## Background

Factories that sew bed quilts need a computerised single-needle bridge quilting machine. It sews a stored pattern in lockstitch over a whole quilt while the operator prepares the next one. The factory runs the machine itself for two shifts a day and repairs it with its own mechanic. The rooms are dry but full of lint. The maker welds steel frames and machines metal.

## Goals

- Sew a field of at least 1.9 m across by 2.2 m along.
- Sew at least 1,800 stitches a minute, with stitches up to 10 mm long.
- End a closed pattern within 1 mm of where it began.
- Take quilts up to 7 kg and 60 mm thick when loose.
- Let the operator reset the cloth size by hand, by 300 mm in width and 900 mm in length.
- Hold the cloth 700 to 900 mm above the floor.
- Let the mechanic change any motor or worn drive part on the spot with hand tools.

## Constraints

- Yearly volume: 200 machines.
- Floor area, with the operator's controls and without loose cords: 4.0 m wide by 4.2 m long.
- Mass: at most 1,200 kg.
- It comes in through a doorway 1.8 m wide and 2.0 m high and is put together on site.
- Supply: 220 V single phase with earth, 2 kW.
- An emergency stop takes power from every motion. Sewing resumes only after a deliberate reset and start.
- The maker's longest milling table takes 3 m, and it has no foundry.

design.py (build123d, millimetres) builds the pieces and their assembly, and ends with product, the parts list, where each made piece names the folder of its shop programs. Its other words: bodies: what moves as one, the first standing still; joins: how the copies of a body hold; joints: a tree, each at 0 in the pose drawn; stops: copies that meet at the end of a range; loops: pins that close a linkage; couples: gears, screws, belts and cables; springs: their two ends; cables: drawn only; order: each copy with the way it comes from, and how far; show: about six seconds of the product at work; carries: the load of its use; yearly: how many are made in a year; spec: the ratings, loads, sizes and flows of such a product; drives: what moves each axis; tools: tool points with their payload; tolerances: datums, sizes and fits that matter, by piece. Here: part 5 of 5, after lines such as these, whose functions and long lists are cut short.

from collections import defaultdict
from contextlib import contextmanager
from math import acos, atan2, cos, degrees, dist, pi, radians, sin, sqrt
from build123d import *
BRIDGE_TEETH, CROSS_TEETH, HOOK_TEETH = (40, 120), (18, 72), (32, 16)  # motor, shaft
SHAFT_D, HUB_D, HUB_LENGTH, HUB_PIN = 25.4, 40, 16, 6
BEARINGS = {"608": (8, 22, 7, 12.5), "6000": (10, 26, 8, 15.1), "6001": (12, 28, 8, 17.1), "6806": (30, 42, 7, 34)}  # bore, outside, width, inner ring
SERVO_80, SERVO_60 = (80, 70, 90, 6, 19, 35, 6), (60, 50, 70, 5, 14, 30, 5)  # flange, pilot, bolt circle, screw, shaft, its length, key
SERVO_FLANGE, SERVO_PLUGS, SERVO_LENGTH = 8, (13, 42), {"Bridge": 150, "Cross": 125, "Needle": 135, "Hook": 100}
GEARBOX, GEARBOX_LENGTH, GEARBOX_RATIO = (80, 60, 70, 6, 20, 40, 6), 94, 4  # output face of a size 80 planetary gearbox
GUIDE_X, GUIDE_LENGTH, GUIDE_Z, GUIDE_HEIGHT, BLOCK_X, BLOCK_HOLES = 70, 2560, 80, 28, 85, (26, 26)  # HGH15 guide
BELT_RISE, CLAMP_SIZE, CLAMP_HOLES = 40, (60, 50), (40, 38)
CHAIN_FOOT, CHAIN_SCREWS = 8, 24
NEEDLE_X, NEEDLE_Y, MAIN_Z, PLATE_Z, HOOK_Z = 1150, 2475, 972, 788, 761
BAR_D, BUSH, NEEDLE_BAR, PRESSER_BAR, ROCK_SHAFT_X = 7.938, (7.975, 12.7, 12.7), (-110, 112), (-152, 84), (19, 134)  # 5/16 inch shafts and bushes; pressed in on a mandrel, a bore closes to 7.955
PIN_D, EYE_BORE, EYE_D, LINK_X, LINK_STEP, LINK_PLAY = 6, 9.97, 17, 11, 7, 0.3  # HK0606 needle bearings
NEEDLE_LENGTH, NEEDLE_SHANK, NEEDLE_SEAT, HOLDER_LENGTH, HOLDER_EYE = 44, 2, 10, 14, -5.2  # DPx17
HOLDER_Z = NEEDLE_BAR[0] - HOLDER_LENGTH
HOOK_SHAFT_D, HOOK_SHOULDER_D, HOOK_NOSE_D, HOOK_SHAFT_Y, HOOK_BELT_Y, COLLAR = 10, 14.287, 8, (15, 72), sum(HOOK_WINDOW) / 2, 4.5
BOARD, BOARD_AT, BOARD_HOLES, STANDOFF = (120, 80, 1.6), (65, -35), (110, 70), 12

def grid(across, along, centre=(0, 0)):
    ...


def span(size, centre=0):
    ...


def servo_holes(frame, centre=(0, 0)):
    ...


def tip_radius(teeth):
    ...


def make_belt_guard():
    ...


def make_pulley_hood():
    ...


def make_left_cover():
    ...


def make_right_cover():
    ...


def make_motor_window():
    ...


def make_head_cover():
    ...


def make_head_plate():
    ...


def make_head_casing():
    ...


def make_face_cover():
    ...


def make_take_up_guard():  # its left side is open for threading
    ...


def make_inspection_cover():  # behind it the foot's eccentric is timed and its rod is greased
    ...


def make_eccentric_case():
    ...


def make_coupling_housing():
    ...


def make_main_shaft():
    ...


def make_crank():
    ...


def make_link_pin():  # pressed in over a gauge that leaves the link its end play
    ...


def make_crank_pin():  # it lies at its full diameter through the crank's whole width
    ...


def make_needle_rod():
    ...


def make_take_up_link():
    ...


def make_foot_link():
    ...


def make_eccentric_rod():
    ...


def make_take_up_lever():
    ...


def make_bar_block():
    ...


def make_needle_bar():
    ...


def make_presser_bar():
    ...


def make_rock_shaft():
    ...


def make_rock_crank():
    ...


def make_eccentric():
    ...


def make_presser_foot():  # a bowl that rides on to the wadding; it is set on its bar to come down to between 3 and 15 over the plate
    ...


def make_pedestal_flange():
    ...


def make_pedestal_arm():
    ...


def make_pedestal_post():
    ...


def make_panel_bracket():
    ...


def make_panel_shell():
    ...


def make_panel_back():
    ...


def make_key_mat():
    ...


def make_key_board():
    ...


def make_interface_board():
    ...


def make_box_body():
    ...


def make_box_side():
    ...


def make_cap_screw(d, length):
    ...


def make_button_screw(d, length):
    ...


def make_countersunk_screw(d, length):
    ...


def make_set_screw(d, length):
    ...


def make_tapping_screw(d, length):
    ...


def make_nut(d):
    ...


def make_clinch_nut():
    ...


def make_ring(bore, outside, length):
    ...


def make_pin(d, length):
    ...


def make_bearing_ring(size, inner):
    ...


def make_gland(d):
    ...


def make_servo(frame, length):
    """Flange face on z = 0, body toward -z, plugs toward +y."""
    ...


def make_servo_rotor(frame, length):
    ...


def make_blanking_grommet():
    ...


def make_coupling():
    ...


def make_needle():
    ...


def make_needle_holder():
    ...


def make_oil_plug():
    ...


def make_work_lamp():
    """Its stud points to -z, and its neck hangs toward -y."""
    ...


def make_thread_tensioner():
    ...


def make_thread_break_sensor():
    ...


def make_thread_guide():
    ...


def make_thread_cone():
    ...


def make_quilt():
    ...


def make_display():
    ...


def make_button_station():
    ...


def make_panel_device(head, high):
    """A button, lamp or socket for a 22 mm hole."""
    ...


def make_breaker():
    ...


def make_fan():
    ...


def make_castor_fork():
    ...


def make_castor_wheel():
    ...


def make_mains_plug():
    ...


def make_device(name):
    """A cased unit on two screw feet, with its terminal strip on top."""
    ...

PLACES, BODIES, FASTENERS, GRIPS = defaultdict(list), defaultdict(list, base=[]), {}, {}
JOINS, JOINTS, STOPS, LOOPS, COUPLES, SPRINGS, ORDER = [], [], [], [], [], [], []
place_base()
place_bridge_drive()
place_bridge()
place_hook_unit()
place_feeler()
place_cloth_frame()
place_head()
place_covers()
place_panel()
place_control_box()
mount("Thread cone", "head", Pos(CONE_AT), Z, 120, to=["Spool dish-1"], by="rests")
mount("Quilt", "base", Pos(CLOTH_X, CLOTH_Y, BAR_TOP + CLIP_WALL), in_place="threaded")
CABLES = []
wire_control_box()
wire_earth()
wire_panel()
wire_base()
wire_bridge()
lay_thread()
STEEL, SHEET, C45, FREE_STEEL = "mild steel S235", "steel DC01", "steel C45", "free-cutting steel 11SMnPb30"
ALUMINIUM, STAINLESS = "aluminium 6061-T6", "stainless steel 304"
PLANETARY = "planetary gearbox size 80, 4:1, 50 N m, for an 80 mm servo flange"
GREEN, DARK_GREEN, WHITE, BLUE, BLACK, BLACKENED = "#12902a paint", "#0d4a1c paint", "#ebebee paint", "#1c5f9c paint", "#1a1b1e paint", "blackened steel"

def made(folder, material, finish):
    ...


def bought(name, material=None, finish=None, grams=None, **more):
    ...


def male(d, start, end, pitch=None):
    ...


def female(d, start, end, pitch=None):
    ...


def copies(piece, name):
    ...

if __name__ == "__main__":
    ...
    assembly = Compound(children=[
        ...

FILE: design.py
        *copies(make_head_casing(), "Head casing"),  # Head casing
        *copies(make_ring(*BUSH), "Bronze bush"),  # Bronze bush
        *copies(make_main_shaft(), "Main shaft"),  # Main shaft
        *copies(make_crank(), "Crank"),  # Crank
        *copies(make_rock_shaft(), "Rock shaft"),  # Rock shaft
        *copies(make_rock_crank(), "Rock crank"),  # Rock crank
        *copies(make_set_screw(5, 6), "Set screw M5x6, thread lock"),  # Set screw M5x6, thread lock
        *copies(make_eccentric_rod(), "Eccentric rod"),  # Eccentric rod
        *copies(make_ring(PIN_D + 0.01, 10, 6), "Needle bearing"),  # Needle bearing
        *copies(make_bearing_ring("6806", inner=False), "Bearing 6806 outer ring"),  # Bearing 6806 outer ring
        *copies(make_bearing_ring("6806", inner=True), "Bearing 6806 inner ring"),  # Bearing 6806 inner ring
        *copies(make_eccentric(), "Eccentric"),  # Eccentric
        *copies(make_link_pin(), "Link pin"),  # Link pin
        *copies(make_take_up_lever(), "Take-up lever"),  # Take-up lever
        *copies(make_take_up_link(), "Take-up link"),  # Take-up link
        *copies(make_needle_rod(), "Needle rod"),  # Needle rod
        *copies(make_bar_block(), "Bar block"),  # Bar block
        *copies(make_foot_link(), "Foot link"),  # Foot link
        *copies(make_crank_pin(), "Crank pin"),  # Crank pin
        *copies(make_needle_bar(), "Needle bar"),  # Needle bar
        *copies(make_presser_bar(), "Presser bar"),  # Presser bar
        *copies(make_needle_holder(), "Needle holder"),  # Needle holder
        *copies(make_needle(), "Needle"),  # Needle
        *copies(make_set_screw(3, 3), "Set screw M3x3, thread lock"),  # Set screw M3x3, thread lock
        *copies(make_presser_foot(), "Presser foot"),  # Presser foot
        *copies(make_pin(5, 16), "Dowel"),  # Dowel
        *copies(make_eccentric_case(), "Eccentric case"),  # Eccentric case
        *copies(make_cap_screw(6, 60), "Cap screw M6x60, thread lock"),  # Cap screw M6x60, thread lock
        *copies(make_coupling_housing(), "Coupling housing"),  # Coupling housing
        *copies(make_coupling(), "Coupling"),  # Coupling
        *copies(make_servo(SERVO_80, SERVO_LENGTH["Needle"]), "Needle servo motor"),  # Needle servo motor
        *copies(make_servo_rotor(SERVO_80, SERVO_LENGTH["Needle"]), "Needle servo rotor"),  # Needle servo rotor
        *copies(make_cap_screw(6, 80), "Cap screw M6x80, thread lock"),  # Cap screw M6x80, thread lock
        *copies(make_face_cover(), "Face cover"),  # Face cover
        *copies(make_thread_tensioner(), "Thread tensioner"),  # Thread tensioner
        *copies(make_thread_break_sensor(), "Thread break sensor"),  # Thread break sensor
        *copies(make_thread_guide(), "Thread guide"),  # Thread guide
        *copies(make_oil_plug(), "Oil plug"),  # Oil plug
        *copies(make_take_up_guard(), "Take-up guard"),  # Take-up guard
        *copies(make_inspection_cover(), "Inspection cover"),  # Inspection cover
        *copies(make_head_plate(), "Head plate"),  # Head plate
        *copies(make_countersunk_screw(6, 20), "Countersunk screw M6x20, thread lock"),  # Countersunk screw M6x20, thread lock
        *copies(make_left_cover(), "Left cover"),  # Left cover
        *copies(make_right_cover(), "Right cover"),  # Right cover
        *copies(make_clinch_nut(), "Clinch nut M4"),  # Clinch nut M4
        *copies(make_motor_window(), "Motor window"),  # Motor window
        *copies(make_gland(25), "Loom gland"),  # Loom gland
        *copies(make_nut(25), "Loom gland nut"),  # Loom gland nut
        *copies(make_head_cover(), "Head cover"),  # Head cover
        *copies(make_nut(4), "Nut M4"),  # Nut M4
        *copies(make_work_lamp(), "Work lamp"),  # Work lamp
        *copies(make_belt_guard(), "Belt guard"),  # Belt guard
        *copies(make_pulley_hood(), "Pulley hood"),  # Pulley hood
        *copies(make_pedestal_arm(), "Pedestal arm"),  # Pedestal arm
        *copies(make_pedestal_flange(), "Pedestal flange"),  # Pedestal flange
        *copies(make_pedestal_post(), "Pedestal post"),  # Pedestal post
        *copies(make_panel_bracket(), "Panel bracket"),  # Panel bracket
        *copies(make_button_station(), "Button station"),  # Button station
        *copies(make_gland(12), "Cable gland"),  # Cable gland
        *copies(make_panel_device(24, 14), "Stop button"),  # Stop button
        *copies(make_panel_device(24, 14), "Start button"),  # Start button
        *copies(make_panel_back(), "Panel back"),  # Panel back
        *copies(make_nut(12), "Gland nut"),  # Gland nut
        *copies(make_panel_shell(), "Panel shell"),  # Panel shell
        *copies(make_display(), "Display"),  # Display
        *copies(make_key_mat(), "Key mat"),  # Key mat
        *copies(make_key_board(), "Key board"),  # Key board
        *copies(make_tapping_screw(2.9, 8), "Tapping screw 2.9x8"),  # Tapping screw 2.9x8
        *copies(make_tapping_screw(2.9, 38), "Tapping screw 2.9x38"),  # Tapping screw 2.9x38
        *copies(make_box_body(), "Box body"),  # Box body
        *copies(make_box_side(), "Box side"),  # Box side
        *copies(make_blanking_grommet(), "Blanking grommet"),  # Blanking grommet
        *copies(make_castor_fork(), "Castor fork"),  # Castor fork
        *copies(make_castor_wheel(), "Castor wheel"),  # Castor wheel
        *copies(make_ring(3, 4.2, STANDOFF), "Standoff"),  # Standoff
        *copies(make_interface_board(), "Interface board"),  # Interface board
        *copies(make_button_screw(3, 8), "Button screw M3x8"),  # Button screw M3x8
        *copies(make_fan(), "Fan"),  # Fan
        *copies(make_gland(16), "Mains gland"),  # Mains gland
        *copies(make_nut(16), "Mains gland nut"),  # Mains gland nut
        *copies(make_breaker(), "Main breaker"),  # Main breaker
        *copies(make_device("Servo drive"), "Servo drive"),  # Servo drive
        *copies(make_device("Power supply"), "Power supply"),  # Power supply
        *copies(make_device("Motion controller"), "Motion controller"),  # Motion controller
        *copies(make_device("Mains filter"), "Mains filter"),  # Mains filter
        *copies(make_device("Contactor"), "Contactor"),  # Contactor
        *copies(make_device("Earth bar"), "Earth bar"),  # Earth bar
        *copies(make_panel_device(38, 28), "Emergency stop button"),  # Emergency stop button
        *copies(make_panel_device(22, 14), "Reset button"),  # Reset button
        *copies(make_panel_device(26, 42), "Panel plug"),  # Panel plug
        *copies(make_mains_plug(), "Mains plug"),  # Mains plug
        *copies(make_thread_cone(), "Thread cone"),  # Thread cone
        *copies(make_quilt(), "Quilt"),  # Quilt
    ])

product = {
    "name": "Computerised single-needle bridge quilting machine",
    "yearly": 200,
    "pieces": {
        "Left side beam": made("left_side_beam", STEEL, GREEN),
        "Right side beam": made("right_side_beam", STEEL, GREEN),
        "Leg": made("leg", STEEL, GREEN),
        "Foot plate": made("foot_plate", STEEL, GREEN),
        "Beam cap": made("beam_cap", STEEL, GREEN),
        "Rail seat": made("rail_seat", STEEL, GREEN),
        "Bridge rail": made("bridge_rail", "structural steel S355", GREEN),
        "Rail end tab": made("rail_end_tab", STEEL, GREEN),
        "Tie pad": made("tie_pad", STEEL, GREEN),
        "Support bar": made("support_bar", STEEL, GREEN),
        "Support cap": made("support_cap", STEEL, GREEN),
        "Support post": made("support_post", STEEL, GREEN),
        "Post plate": made("post_plate", STEEL, GREEN),
        "Lower beam": made("lower_beam", STEEL, GREEN),
        "Lower beam plug": made("beam_plug", STEEL, GREEN),
        "Lower beam tray": made("chain_tray", STEEL, GREEN),
        "Lower beam pad": made("guide_pad", STEEL, GREEN),
        "Belt hanger": made("belt_hanger", STEEL, GREEN),
        "Bridge keeper": made("bridge_keeper", STEEL, GREEN),
        "Roller boss": made("roller_boss", STEEL, GREEN),
        "Buffer tab": made("buffer_tab", STEEL, GREEN),
        "Front member": made("front_member", STEEL, WHITE),
        "Rear member": made("rear_member", STEEL, WHITE),
        "Floor member": made("floor_member", STEEL, WHITE),
        "Member flange": made("member_flange", STEEL, WHITE),
        "Floor flange": made("floor_flange", STEEL, WHITE),
        "Tension tab": made("tension_tab", STEEL, WHITE),
        "Pillow shelf": made("pillow_shelf", STEEL, WHITE),
        "Bridge motor bracket": made("bridge_motor_bracket", STEEL, WHITE),
        "Cloth tube": made("cloth_tube", STEEL, WHITE),
        "Cloth ledge": made("cloth_ledge", STEEL, WHITE),
        "Frame hook": made("frame_hook", STEEL, WHITE),
        "Width slide": made("width_slide", STEEL, WHITE),
        "Slide block": made("slide_block", STEEL, WHITE),
        "Panel bracket": made("panel_bracket", STEEL, WHITE),
        "Upper beam": made("upper_beam", STEEL, WHITE),
        "Upper beam plug": made("beam_plug", STEEL, WHITE),
        "Upper beam tray": made("chain_tray", STEEL, WHITE),
        "Upper beam pad": made("guide_pad", STEEL, WHITE),
        "Cross buffer tab": made("cross_buffer_tab", STEEL, WHITE),
        "End plate": made("end_plate", STEEL, WHITE),
        "Wheel shelf": made("wheel_shelf", STEEL, WHITE),
        "Shelf gusset": made("shelf_gusset", STEEL, WHITE),
        "Bearing shelf": made("bearing_shelf", STEEL, WHITE),
        "Motor shelf": made("motor_shelf", STEEL, WHITE),
        "Idler bracket": made("idler_bracket", STEEL, WHITE),
        "Pedestal flange": made("pedestal_flange", STEEL, WHITE),
        "Pedestal arm": made("pedestal_arm", STEEL, WHITE),
        "Left cover": made("left_cover", SHEET, WHITE),
        "Right cover": made("right_cover", SHEET, WHITE),
        "Head cover": made("head_cover", SHEET, WHITE),
        "Belt guard": made("belt_guard", SHEET, WHITE),
        "Pulley hood": made("pulley_hood", SHEET, WHITE),
        "Pedestal post": made("pedestal_post", SHEET, WHITE),
        "Box body": made("box_body", SHEET, WHITE),
        "Box side": made("box_side", SHEET, WHITE),
        "Panel back": made("panel_back", SHEET, BLACK),
        "Fork": made("fork", STEEL, BLACKENED),
        "Hook motor plate": made("hook_motor_plate", STEEL, BLACKENED),
        "Feeler arm": made("feeler_arm", STEEL, BLACKENED),
        "Needle rod": made("needle_rod", STEEL, BLACKENED),
        "Take-up link": made("take_up_link", STEEL, BLACKENED),
        "Foot link": made("foot_link", STEEL, BLACKENED),
        "Eccentric rod": made("eccentric_rod", STEEL, BLACKENED),
        "Cross shaft": made("cross_shaft", C45, "steel"),
        "Upright shaft": made("upright_shaft", C45, "steel"),
        "Main shaft": made("main_shaft", C45, "steel"),
        "Hook shaft": made("hook_shaft", C45, "steel"),
        "Rock shaft": made("rock_shaft", C45, "steel"),
        "Link pin": made("link_pin", "case-hardening steel 16MnCr5", "steel"),
        "Crank pin": made("crank_pin", "case-hardening steel 16MnCr5", "steel"),
        "Bridge wheel": made("bridge_wheel", C45, BLACKENED),
        "Crank": made("crank", C45, BLACKENED),
        "Eccentric": made("eccentric", C45, BLACKENED),
        "Inner spacer": made("inner_spacer", FREE_STEEL, BLACKENED),
        "Outer spacer": made("outer_spacer", FREE_STEEL, BLACKENED),
        "Float spacer": made("float_spacer", FREE_STEEL, BLACKENED),
        "Hook collar": made("hook_collar", FREE_STEEL, BLACKENED),
        "Bar block": made("bar_block", FREE_STEEL, BLACKENED),
        "Rock crank": made("rock_crank", FREE_STEEL, BLACKENED),
        "Needle bar": made("needle_bar", "hardened shaft steel", "steel"),
        "Presser bar": made("presser_bar", "hardened shaft steel", "steel"),
        "Idler": made("idler", ALUMINIUM, "aluminium"),
        "Cross clamp bar": made("cross_clamp_bar", ALUMINIUM, "aluminium"),
        "Side clamp bar": made("side_clamp_bar", ALUMINIUM, "aluminium"),
        "Clamp spacer": made("clamp_spacer", ALUMINIUM, "aluminium"),
        "Spool arm": made("spool_arm", ALUMINIUM, "aluminium"),
        "Mast sleeve": made("mast_sleeve", ALUMINIUM, "aluminium"),
        "Spool dish": made("spool_dish", ALUMINIUM, "aluminium"),
        "Spool spindle": made("spool_spindle", ALUMINIUM, "aluminium"),
        "Head carriage": made("head_carriage", ALUMINIUM, BLACK),
        "Head plate": made("head_plate", ALUMINIUM, BLACK),
        "Eccentric case": made("eccentric_case", ALUMINIUM, BLACK),
        "Coupling housing": made("coupling_housing", ALUMINIUM, BLACK),
        "Hook carriage": made("hook_carriage", ALUMINIUM, DARK_GREEN),
        "Hook base": made("hook_base", ALUMINIUM, DARK_GREEN),
        "Head casing": made("head_casing", ALUMINIUM, BLUE),
        "Face cover": made("face_cover", ALUMINIUM, BLUE),
        "Take-up lever": made("take_up_lever", "aluminium 7075-T6", "aluminium"),
        "Chain arm": made("chain_arm", "aluminium 7075-T6", "aluminium"),
        "Thread mast": made("thread_mast", "aluminium 7075-T6", "aluminium"),
        "Presser foot": made("presser_foot", "aluminium 7075-T6", "aluminium"),
        "Take-up guard": made("take_up_guard", STAINLESS, "stainless steel"),
        "Inspection cover": made("inspection_cover", ALUMINIUM, "aluminium"),
        "Needle plate": made("needle_plate", STAINLESS, "stainless steel"),
        "Basket retainer": made("basket_retainer", STAINLESS, "stainless steel"),
        "Motor window": made("motor_window", "acrylic", "#22262e plastic"),
        "Clip base": made("clip_base", "PA6-GF30", "#e9e2c4 plastic"),
        "Clip lever": made("clip_lever", "PA6-GF30", "#e9e2c4 plastic"),
        "Clip spring": made("clip_spring", "spring steel", "steel"),
        "Panel shell": made("panel_shell", "ABS", "#17181c plastic"),
        "Key mat": made("key_mat", "silicone", "#dfe1ea plastic"),
        "Key board": made("key_board", "FR4", "green plastic"),
        "Interface board": made("interface_board", "FR4", "green plastic"),
        "Tie stud": bought("ROD M10x35"),
        "Nut M4": bought("ISO4032 M4"),
        "Gland nut": bought("ISO4035 M12x1.5"),
        "Mains plug": bought("earthed mains plug 250 V 16 A, moulded on its cord", "PVC", "white plastic", 60),
        "Nut M10": bought("ISO4032 M10"),
        "Nut M5": bought("ISO4032 M5"),
        "Washer M10": bought("ISO7089 M10"),
        "Dowel": bought("ISO2338 5x16"),
        "Beam dowel": bought("ISO2338 8x20"),
        "Fork dowel": bought("ISO2338 5x12"),
        "Clip pin": bought("clevis pin 8x57 with head and retaining ring groove", "steel", "zinc steel"),
        "Clip pin retainer": bought("DIN6799 6"),
        "Spring pin": bought("slotted spring pin ISO 8752 6x40", "spring steel"),
        "Standoff": bought("STANDOFF M3x12"),
        "Cable gland": bought("GLAND M12"),
        "Mains gland": bought("GLAND M16"),
        "Mains gland nut": bought("ISO4035 M16x1.5"),
        "Lock nut M10": bought("ISO7040 M10"),
        "Washer M6": bought("ISO7089 M6"),
        "Rivet nut M10": bought("knurled flush rivet nut M10, grip 4 to 6.5", "steel", "zinc steel", threads=[female(10, (0, 0, -10), (0, 0, -21))]),
        "Clinch nut M4": bought("CLINCH M4"),
        "Washer M8": bought("ISO7089 M8"),
        "Rivet nut M8": bought("knurled flush rivet nut M8, grip 4 to 6.5", "steel", "zinc steel", threads=[female(8, (0, 0, -8), (0, 0, -17))]),
        "Earth lug": bought("toothed ring terminal M4 for 2.5 to 6 mm2", "copper", "zinc steel"),
        **{f"Bearing {size} {ring} ring": bought(f"sealed ball bearing {size}-2RS C3 {bore}x{outside}x{width}", "steel") for size, (bore, outside, width, _) in BEARINGS.items() for ring in ("outer", "inner")},
        "Wave washer": bought("wave spring washer for a 608 bearing 15.8x21.7x0.25, 3 waves, 2.1 high free, 40 N at 1.5", "spring steel", "blackened steel", flexible=True),
        "Needle bearing": bought("drawn cup needle roller bearing HK0606 6x10x6", "steel"),
        "Bronze bush": bought("oiled sintered bronze bush 5/16 x 1/2 x 1/2 inch", "sintered bronze", "bronze"),
        "Axle screw": bought("shoulder screw ISO 7379 12x50 M10", "steel", "blackened steel", threads=[male(10, -50, -66)]),
        "Levelling foot": bought("levelling foot M16x45, pad 80", "steel", "zinc steel", threads=[male(16, 0, -45)]),
        "Buffer": bought("rubber buffer 25x15, 70 Shore A, stud M8", "rubber", "black rubber", 20, threads=[male(8, 0, -12)]),
        "Bridge buffer": bought("rubber buffer 30x30, stud M8", "rubber", "black rubber", 40, threads=[male(8, 0, -12)]),
        "Frame buffer": bought("rubber buffer 20x20, stud M6", "rubber", "black rubber", 14, threads=[male(6, 0, -10)]),
        "Track roller stud": bought("sealed stud track roller KR32, M12x1.5, thread lock", "steel", "steel", threads=[male(12, -13, -25, 1.5)]),
        "Track roller": bought("sealed stud track roller KR32, M12x1.5, thread lock", "steel", "steel"),
        "Frame sensor": bought("flat inductive proximity sensor 24 V NPN normally closed, 20 mm on all metals, 68x40x20", "PBT-GF30", "#e08a1e plastic", 90),
        "Limit sensor": bought("inductive proximity sensor 24 V NPN normally closed, 8 mm on all metals, 30 high on a slotted foot", "PBT-GF30", "#e08a1e plastic", 35),
        "Bridge limit sensor": bought("inductive proximity sensor 24 V NPN normally closed, 8 mm on all metals, 11 high on a slotted foot", "PBT-GF30", "#e08a1e plastic", 35),
        "Bridge servo motor": bought("AC servo motor 220 V 750 W 2.39 N m 3000 rpm, 80 flange, 17-bit encoder", "aluminium", BLACK, 2200),
        "Bridge servo rotor": bought("AC servo motor 220 V 750 W 2.39 N m 3000 rpm, 80 flange, 17-bit encoder", "steel", "steel", 700),
        "Bridge gearbox": bought(PLANETARY, "steel", BLACK, 1400, threads=[female(6, (*spot, z), (*spot, z + depth)) for frame, z, depth in ((GEARBOX, 0, -12), (SERVO_80, -GEARBOX_LENGTH, 14)) for spot in servo_holes(frame)]),
        "Bridge gearbox input": bought(PLANETARY, "steel", "steel", 240),
        "Bridge gearbox output": bought(PLANETARY, "steel", "steel", 550),
        "Cross servo motor": bought("AC servo motor 220 V 400 W 1.27 N m 3000 rpm, 60 flange, 17-bit encoder", "aluminium", BLACK, 1000),
        "Cross servo rotor": bought("AC servo motor 220 V 400 W 1.27 N m 3000 rpm, 60 flange, 17-bit encoder", "steel", "steel", 350),
        "Needle servo motor": bought("AC servo motor 220 V 550 W 2.39 N m 2200 rpm, 80 flange, 17-bit encoder", "aluminium", BLACK, 2000),
        "Needle servo rotor": bought("AC servo motor 220 V 550 W 2.39 N m 2200 rpm, 80 flange, 17-bit encoder", "steel", "steel", 600),
        "Hook servo motor": bought("AC servo motor 220 V 200 W 0.64 N m 3000 rpm, 60 flange, 17-bit encoder", "aluminium", BLACK, 700),
        "Hook servo rotor": bought("AC servo motor 220 V 200 W 0.64 N m 3000 rpm, 60 flange, 17-bit encoder", "steel", "steel", 250),
        "Drive pulley": bought("timing pulley HTD 5M, 32 teeth, 25 wide, bore 25.4", "aluminium", "aluminium"),
        "Bridge motor pulley": bought("timing pulley HTD 5M, 40 teeth, 25 wide, bore 20", "aluminium", "aluminium", threads=[female(4, (tip_radius(BRIDGE_TEETH[0]), 0, 0), (GEARBOX[4] / 2, 0, 0))]),
        "Bridge reduction pulley": bought("timing pulley HTD 5M, 120 teeth, 25 wide, bore 25.4", "aluminium", "aluminium"),
        "Cross motor pulley": bought("timing pulley HTD 5M, 18 teeth, 15 wide, bore 14", "steel", "steel", threads=[female(4, (tip_radius(CROSS_TEETH[0]), 0, 0), (SERVO_60[4] / 2, 0, 0))]),
        "Cross reduction pulley": bought("timing pulley HTD 5M, 72 teeth, 15 wide, bore 25.4", "aluminium", "aluminium"),
        "Hook motor pulley": bought("timing pulley HTD 5M, 32 teeth, 9 wide, bore 14", "aluminium", "aluminium", threads=[female(4, (tip_radius(HOOK_TEETH[0]), 0, 0), (SERVO_60[4] / 2, 0, 0))]),
        "Hook pulley": bought("timing pulley HTD 5M, 16 teeth, 9 wide, bore 10", "aluminium", "aluminium", threads=[female(4, (tip_radius(HOOK_TEETH[1]), 0, 0), (HOOK_SHAFT_D / 2, 0, 0))]),
        "Bridge belt": bought("open timing belt HTD 5M, 25 wide, steel cord, cut to 6740", "TPU", "#e4e4e6 plastic", 690),
        "Cross belt": bought("open timing belt HTD 5M, 25 wide, steel cord, cut to 5860", "TPU", "#e4e4e6 plastic", 600),
        "Bridge reduction belt": bought("timing belt HTD 5M, 25 wide, 800 long", "rubber", "black rubber"),
        "Cross reduction belt": bought("timing belt HTD 5M, 15 wide, 475 long", "rubber", "black rubber"),
        "Hook belt": bought("timing belt HTD 5M, 9 wide, 270 long", "rubber", "black rubber"),
        "Belt clamp": bought("toothed clamp plate for HTD 5M, 25 wide", "aluminium", "aluminium", threads=[female(5, (*spot, 0), (*spot, 10)) for spot in grid(*CLAMP_HOLES)]),
        "Pillow block": bought("pillow block ball bearing unit UCP205-16", "cast iron", "#27483a paint", 620),
        "Pillow block insert": bought("pillow block ball bearing unit UCP205-16", "steel", "steel", 160, threads=[female(6, (19, 0, 15.5), (SHAFT_D / 2, 0, 15.5))]),
        "Flange bearing": bought("flange ball bearing unit UCFL205-16", "cast iron", "#27483a paint", 480),
        "Flange bearing insert": bought("flange ball bearing unit UCFL205-16", "steel", "steel", 160, threads=[female(6, (19, 0, 15.5), (SHAFT_D / 2, 0, 15.5))]),
        "Guide rail": bought("profile rail guide HGH15, size 15, 2560 long", "steel", "steel"),
        "Guide block": bought("profile rail guide block HGH15CA, size 15", "steel", "steel", 180, threads=[female(4, (*spot, GUIDE_HEIGHT), (*spot, GUIDE_HEIGHT - 6.5)) for spot in grid(*BLOCK_HOLES)]),
        "Cable chain": bought("cable drag chain 18x38, R55, 32 links with end brackets", "PA6", "black plastic", 680),
        "Chain end": bought("cable drag chain 18x38, R55, 32 links with end brackets", "aluminium", BLACK, threads=[female(4, (0, y, 0), (0, y, CHAIN_FOOT)) for y in span(CHAIN_SCREWS)]),
        "Loom gland": bought("cable gland M25x1.5 for cables of 11 to 17", "PA6", "black plastic", threads=[male(25, 0, -8, 1.5)]),
        "Loom gland nut": bought("cable gland lock nut M25x1.5", "PA6", "black plastic", threads=[female(25, (0, 0, 0), (0, 0, 6), 1.5)]),
        "Oil plug": bought("rubber plug for a 6.6 hole", "rubber", "black rubber"),
        "Mast cap": bought("rubber end cap for a 12.7 rod", "rubber", "black rubber"),
        "Work lamp": bought("gooseneck LED sewing lamp 24 V 2 W, stud M10", "aluminium", "aluminium", 110, threads=[male(10, 0, -12)]),
        "Beam grommet": bought("rubber grommet for a 25 hole", "rubber", "black rubber"),
        "Sensor grommet": bought("rubber grommet for a 9 hole", "rubber", "black rubber"),
        "Blanking grommet": bought("closed rubber grommet for a 50 hole", "rubber", "black rubber"),
        "Coupling": bought("flexible servo coupling 40x46, bores 12 and 19 keyed, 10 N m", "aluminium", "aluminium", 130, threads=[female(6, (20, 0, z), (r, 0, z)) for r, z in ((6, 11), (9.5, 37))]),
        "Needle": bought("sewing needle DPx17, size 19", "steel", "chrome"),
        "Needle holder": bought("needle holder with thread guide for DPx17, stud M4, thread lock", "steel", "chrome", threads=[male(4, HOLDER_LENGTH, HOLDER_LENGTH + 7), female(3, (3.9, 0, NEEDLE_SEAT / 2), (1, 0, NEEDLE_SEAT / 2))]),
        "Rotary hook": bought("large rotary sewing hook with bobbin basket", "steel", "chrome", threads=[female(4, (9, 0, -21), (4, 0, -21))]),
        "Bobbin basket": bought("large rotary sewing hook with bobbin basket", "steel", "chrome"),
        "Bobbin case": bought("large bobbin case with spring latch", "spring steel", "chrome"),
        "Bobbin": bought("large bobbin, wound", "aluminium", "aluminium", 4),
        "Thread tensioner": bought("thread tension unit with discs and check spring", "steel", "chrome", 35, threads=[male(4, 0, -7)]),
        "Thread break sensor": bought("thread break sensor, wheel type, 24 V", "aluminium", "chrome", 15, threads=[male(4, 0, -7)]),
        "Thread guide": bought("thread guide post M4", "steel", "chrome", threads=[male(4, 0, -7)]),
        "Thread cone": bought("cone of polyester sewing thread", "fabric", "#d6d36a plastic", 150, prop=True),
        "Quilt": bought("quilt, polyester wadding in cotton cloth", "fabric", "#ece8ee fabric", 7000, prop=True),
        "Display": bought("7 inch colour display module with processor and USB, 24 V 6 W", "glass", "#4f74a8 plastic", 260),
        "Button station": bought("two-hole push button enclosure", "ABS", "#c9cbc9 plastic", 90, threads=[female(12, (0, -59, 16), (0, -55, 16), 1.5)]),
        "Start button": bought("green illuminated push button 22 mm, 24 V", "PA6", "#19c79a plastic", 40),
        "Stop button": bought("red latching stop push button 22 mm, two NC contacts, 24 V", "PA6", "#8c1a1e plastic", 40),
        "Emergency stop button": bought("latching mushroom emergency stop button 22 mm, two NC contacts, 24 V", "PA6", "#d81f35 plastic", 40),
        "Reset button": bought("white reset push button 22 mm, 24 V", "PA6", "#b9b9bd plastic", 40),
        "Panel plug": bought("keyed 12-pole circular socket with plug, 22 mm, 24 V", "PA6", "black plastic", 40),
        "Main breaker": bought("two-pole circuit breaker and main switch 230 V C16", "PA6-GF30 V0", "#7fa3d6 plastic", 220, threads=[female(4, (0, y, 0), (0, y, -9)) for y in span(64)]),
        "Fan": bought("filter fan 80x25, 24 V 2 W", "PBT-GF30", "black plastic", 85),
        "Servo drive": bought("AC servo drive 220 V, 5 A rated, 15 A peak, pulse and enable inputs, dynamic brake", "PC-ABS V0", "black plastic", 950),
        "Power supply": bought("enclosed power supply 220 V to 24 V 3 A", "PC-ABS V0", "#8d9096 plastic", 380),
        "Motion controller": bought("four-axis quilting motion controller 24 V 8 W", "PC-ABS V0", "#2a2c30 plastic", 400),
        "Mains filter": bought("mains filter 250 V 16 A", "PC-ABS V0", "#8d9096 plastic", 200),
        "Contactor": bought("contactor 18 A with mirror contact, coil 24 V DC with suppressor", "PA6-GF30 V0", "#3a3c42 plastic", 350),
        "Junction box": bought("junction box with keyed plug-in terminals, 250 V 16 A", "PC-ABS V0", "#8d9096 plastic", 180),
        "Earth bar": bought("earth bar, 10 ways of 6 mm2, on a carrier", "brass", "brass", 70),
        "Castor fork": bought("swivel castor 50 with brake, stem M10", "steel", "zinc steel", 220, threads=[male(10, 0, 16)]),
        "Castor wheel": bought("swivel castor 50 with brake, stem M10", "PA6", "white plastic", 90),
        **FASTENERS,
    },
    "bodies": BODIES,
    "joins": JOINS,
    "joints": JOINTS,
    "loops": LOOPS,
    "couples": COUPLES,
    "springs": SPRINGS,
    "stops": STOPS,
    "tolerances": {"together": [["Fork", "Wheel shelf"], ["End plate", "Lower beam plug"], ["End plate", "Upper beam plug"]]},  # dowelled once wheels and rails run true
    "drives": [  # motor torque x ratio x 0.94 (0.9 with the gearbox), over the drive pulley's pitch radius of 25.5 mm on the slides
        {"joint": "bridge travel", "by": ["Bridge servo motor-1", "Bridge servo rotor-1"], "rated": 1010, "peak": 1500, "speed": 370},  # the drive limits the peak, for the belts' teeth
        {"joint": "cross travel", "by": ["Cross servo motor-1", "Cross servo rotor-1"], "rated": 187, "peak": 560, "speed": 370},
        {"joint": "needle shaft", "by": ["Needle servo motor-1", "Needle servo rotor-1"], "rated": 2.39, "peak": 7, "speed": 13200},
        {"joint": "hook shaft", "by": ["Hook servo motor-1", "Hook servo rotor-1"], "rated": 0.3, "peak": 0.9, "speed": 26400},
    ],

    "tools": [{"on": "Needle-1", "at": (NEEDLE_X, NEEDLE_Y, MAIN_Z + HOLDER_Z + NEEDLE_SEAT - NEEDLE_LENGTH), "payload_kg": 0}],  # the cloth frame carries the quilt
    # Rails: 220 V 9 A from the plug through the C16 breaker and the filter to the 24 V supply and, through the contactor, to the four drives
    #   (5 A rated, 15 A peak each). 24 V 3 A from the supply to the controller (0.35 A), the panel (0.25 A) and, behind a 2 A fuse, the
    #   interface board (0.6 A). 3.3 V from the display to the key board.
    # Earth: from the cord to the earth bar, and from there by a wire each to box, frame, filter, supply and the four drives, and by a 6 mm2 bond
    #   to a screw of its own on the bridge. Each motor has an earth core in its cable; the power loom's reaches a second screw on the bridge.
    # Bridge motor (4.5 A, limited to 6.7 A) and encoder: drive 1, by a 4 x 1.0 mm2 cable and a screened lead over the floor.
    # Cross (2.8 A), needle (3.5 A) and hook (1.6 A) motors and encoders: drives 2, 3 and 4, by the power and signal looms to the junction box,
    #   then by a 4 x 1.0 mm2 cable and a screened lead each; those of needle and hook pass through their beam and drag chain.
    # Two bridge limit sensors: interface board inputs 1 and 2, by their own leads. The frame sensor, the cross origin sensor and the thread break sensor:
    #   inputs 3 to 5, by the junction box and signal loom. Start button: input 6, by the station's cable. The inputs reach the controller by optocouplers.
    # Emergency stop and stop button have two contacts each. The first ones lie in series with the board's relay, which holds itself and the contactor's
    #   coil after a press on reset, and take the power from all drives. The second ones lie in series with the drives' enable: it opens, and each drive
    #   shorts its motor through its dynamic brake. The controller reads the contactor's mirror contact, and runs again only after it has dropped
    #   and start is pressed anew. No axis carries a weight, so none has a holding brake.
    # Fan: 24 V from the board. Work lamp: the sensors' 24 V, by the signal loom. Display: 24 V by the panel plug, data by the second panel cable.
    "cables": CABLES,
    "order": ORDER,
    "show": [
        {"move": {"cross travel": -444 * x, "bridge travel": 333 * y, "needle shaft": 1080 * (k + 1), "hook shaft": 2160 * (k + 1)}, "seconds": 1.5, "steady": True}
        for k, (x, y) in enumerate([(1, -1), (2, -2), (3, -1), (2, 0), (1, 1), (0, 0)])
    ],
    "carries": [{"on": ["Cross clamp bar-1", "Cross clamp bar-2", "Side clamp bar-1", "Side clamp bar-2"], "newtons": 80}],
    "spec": {"grams": 1000000, "volts": 220, "watts": 2000},
}
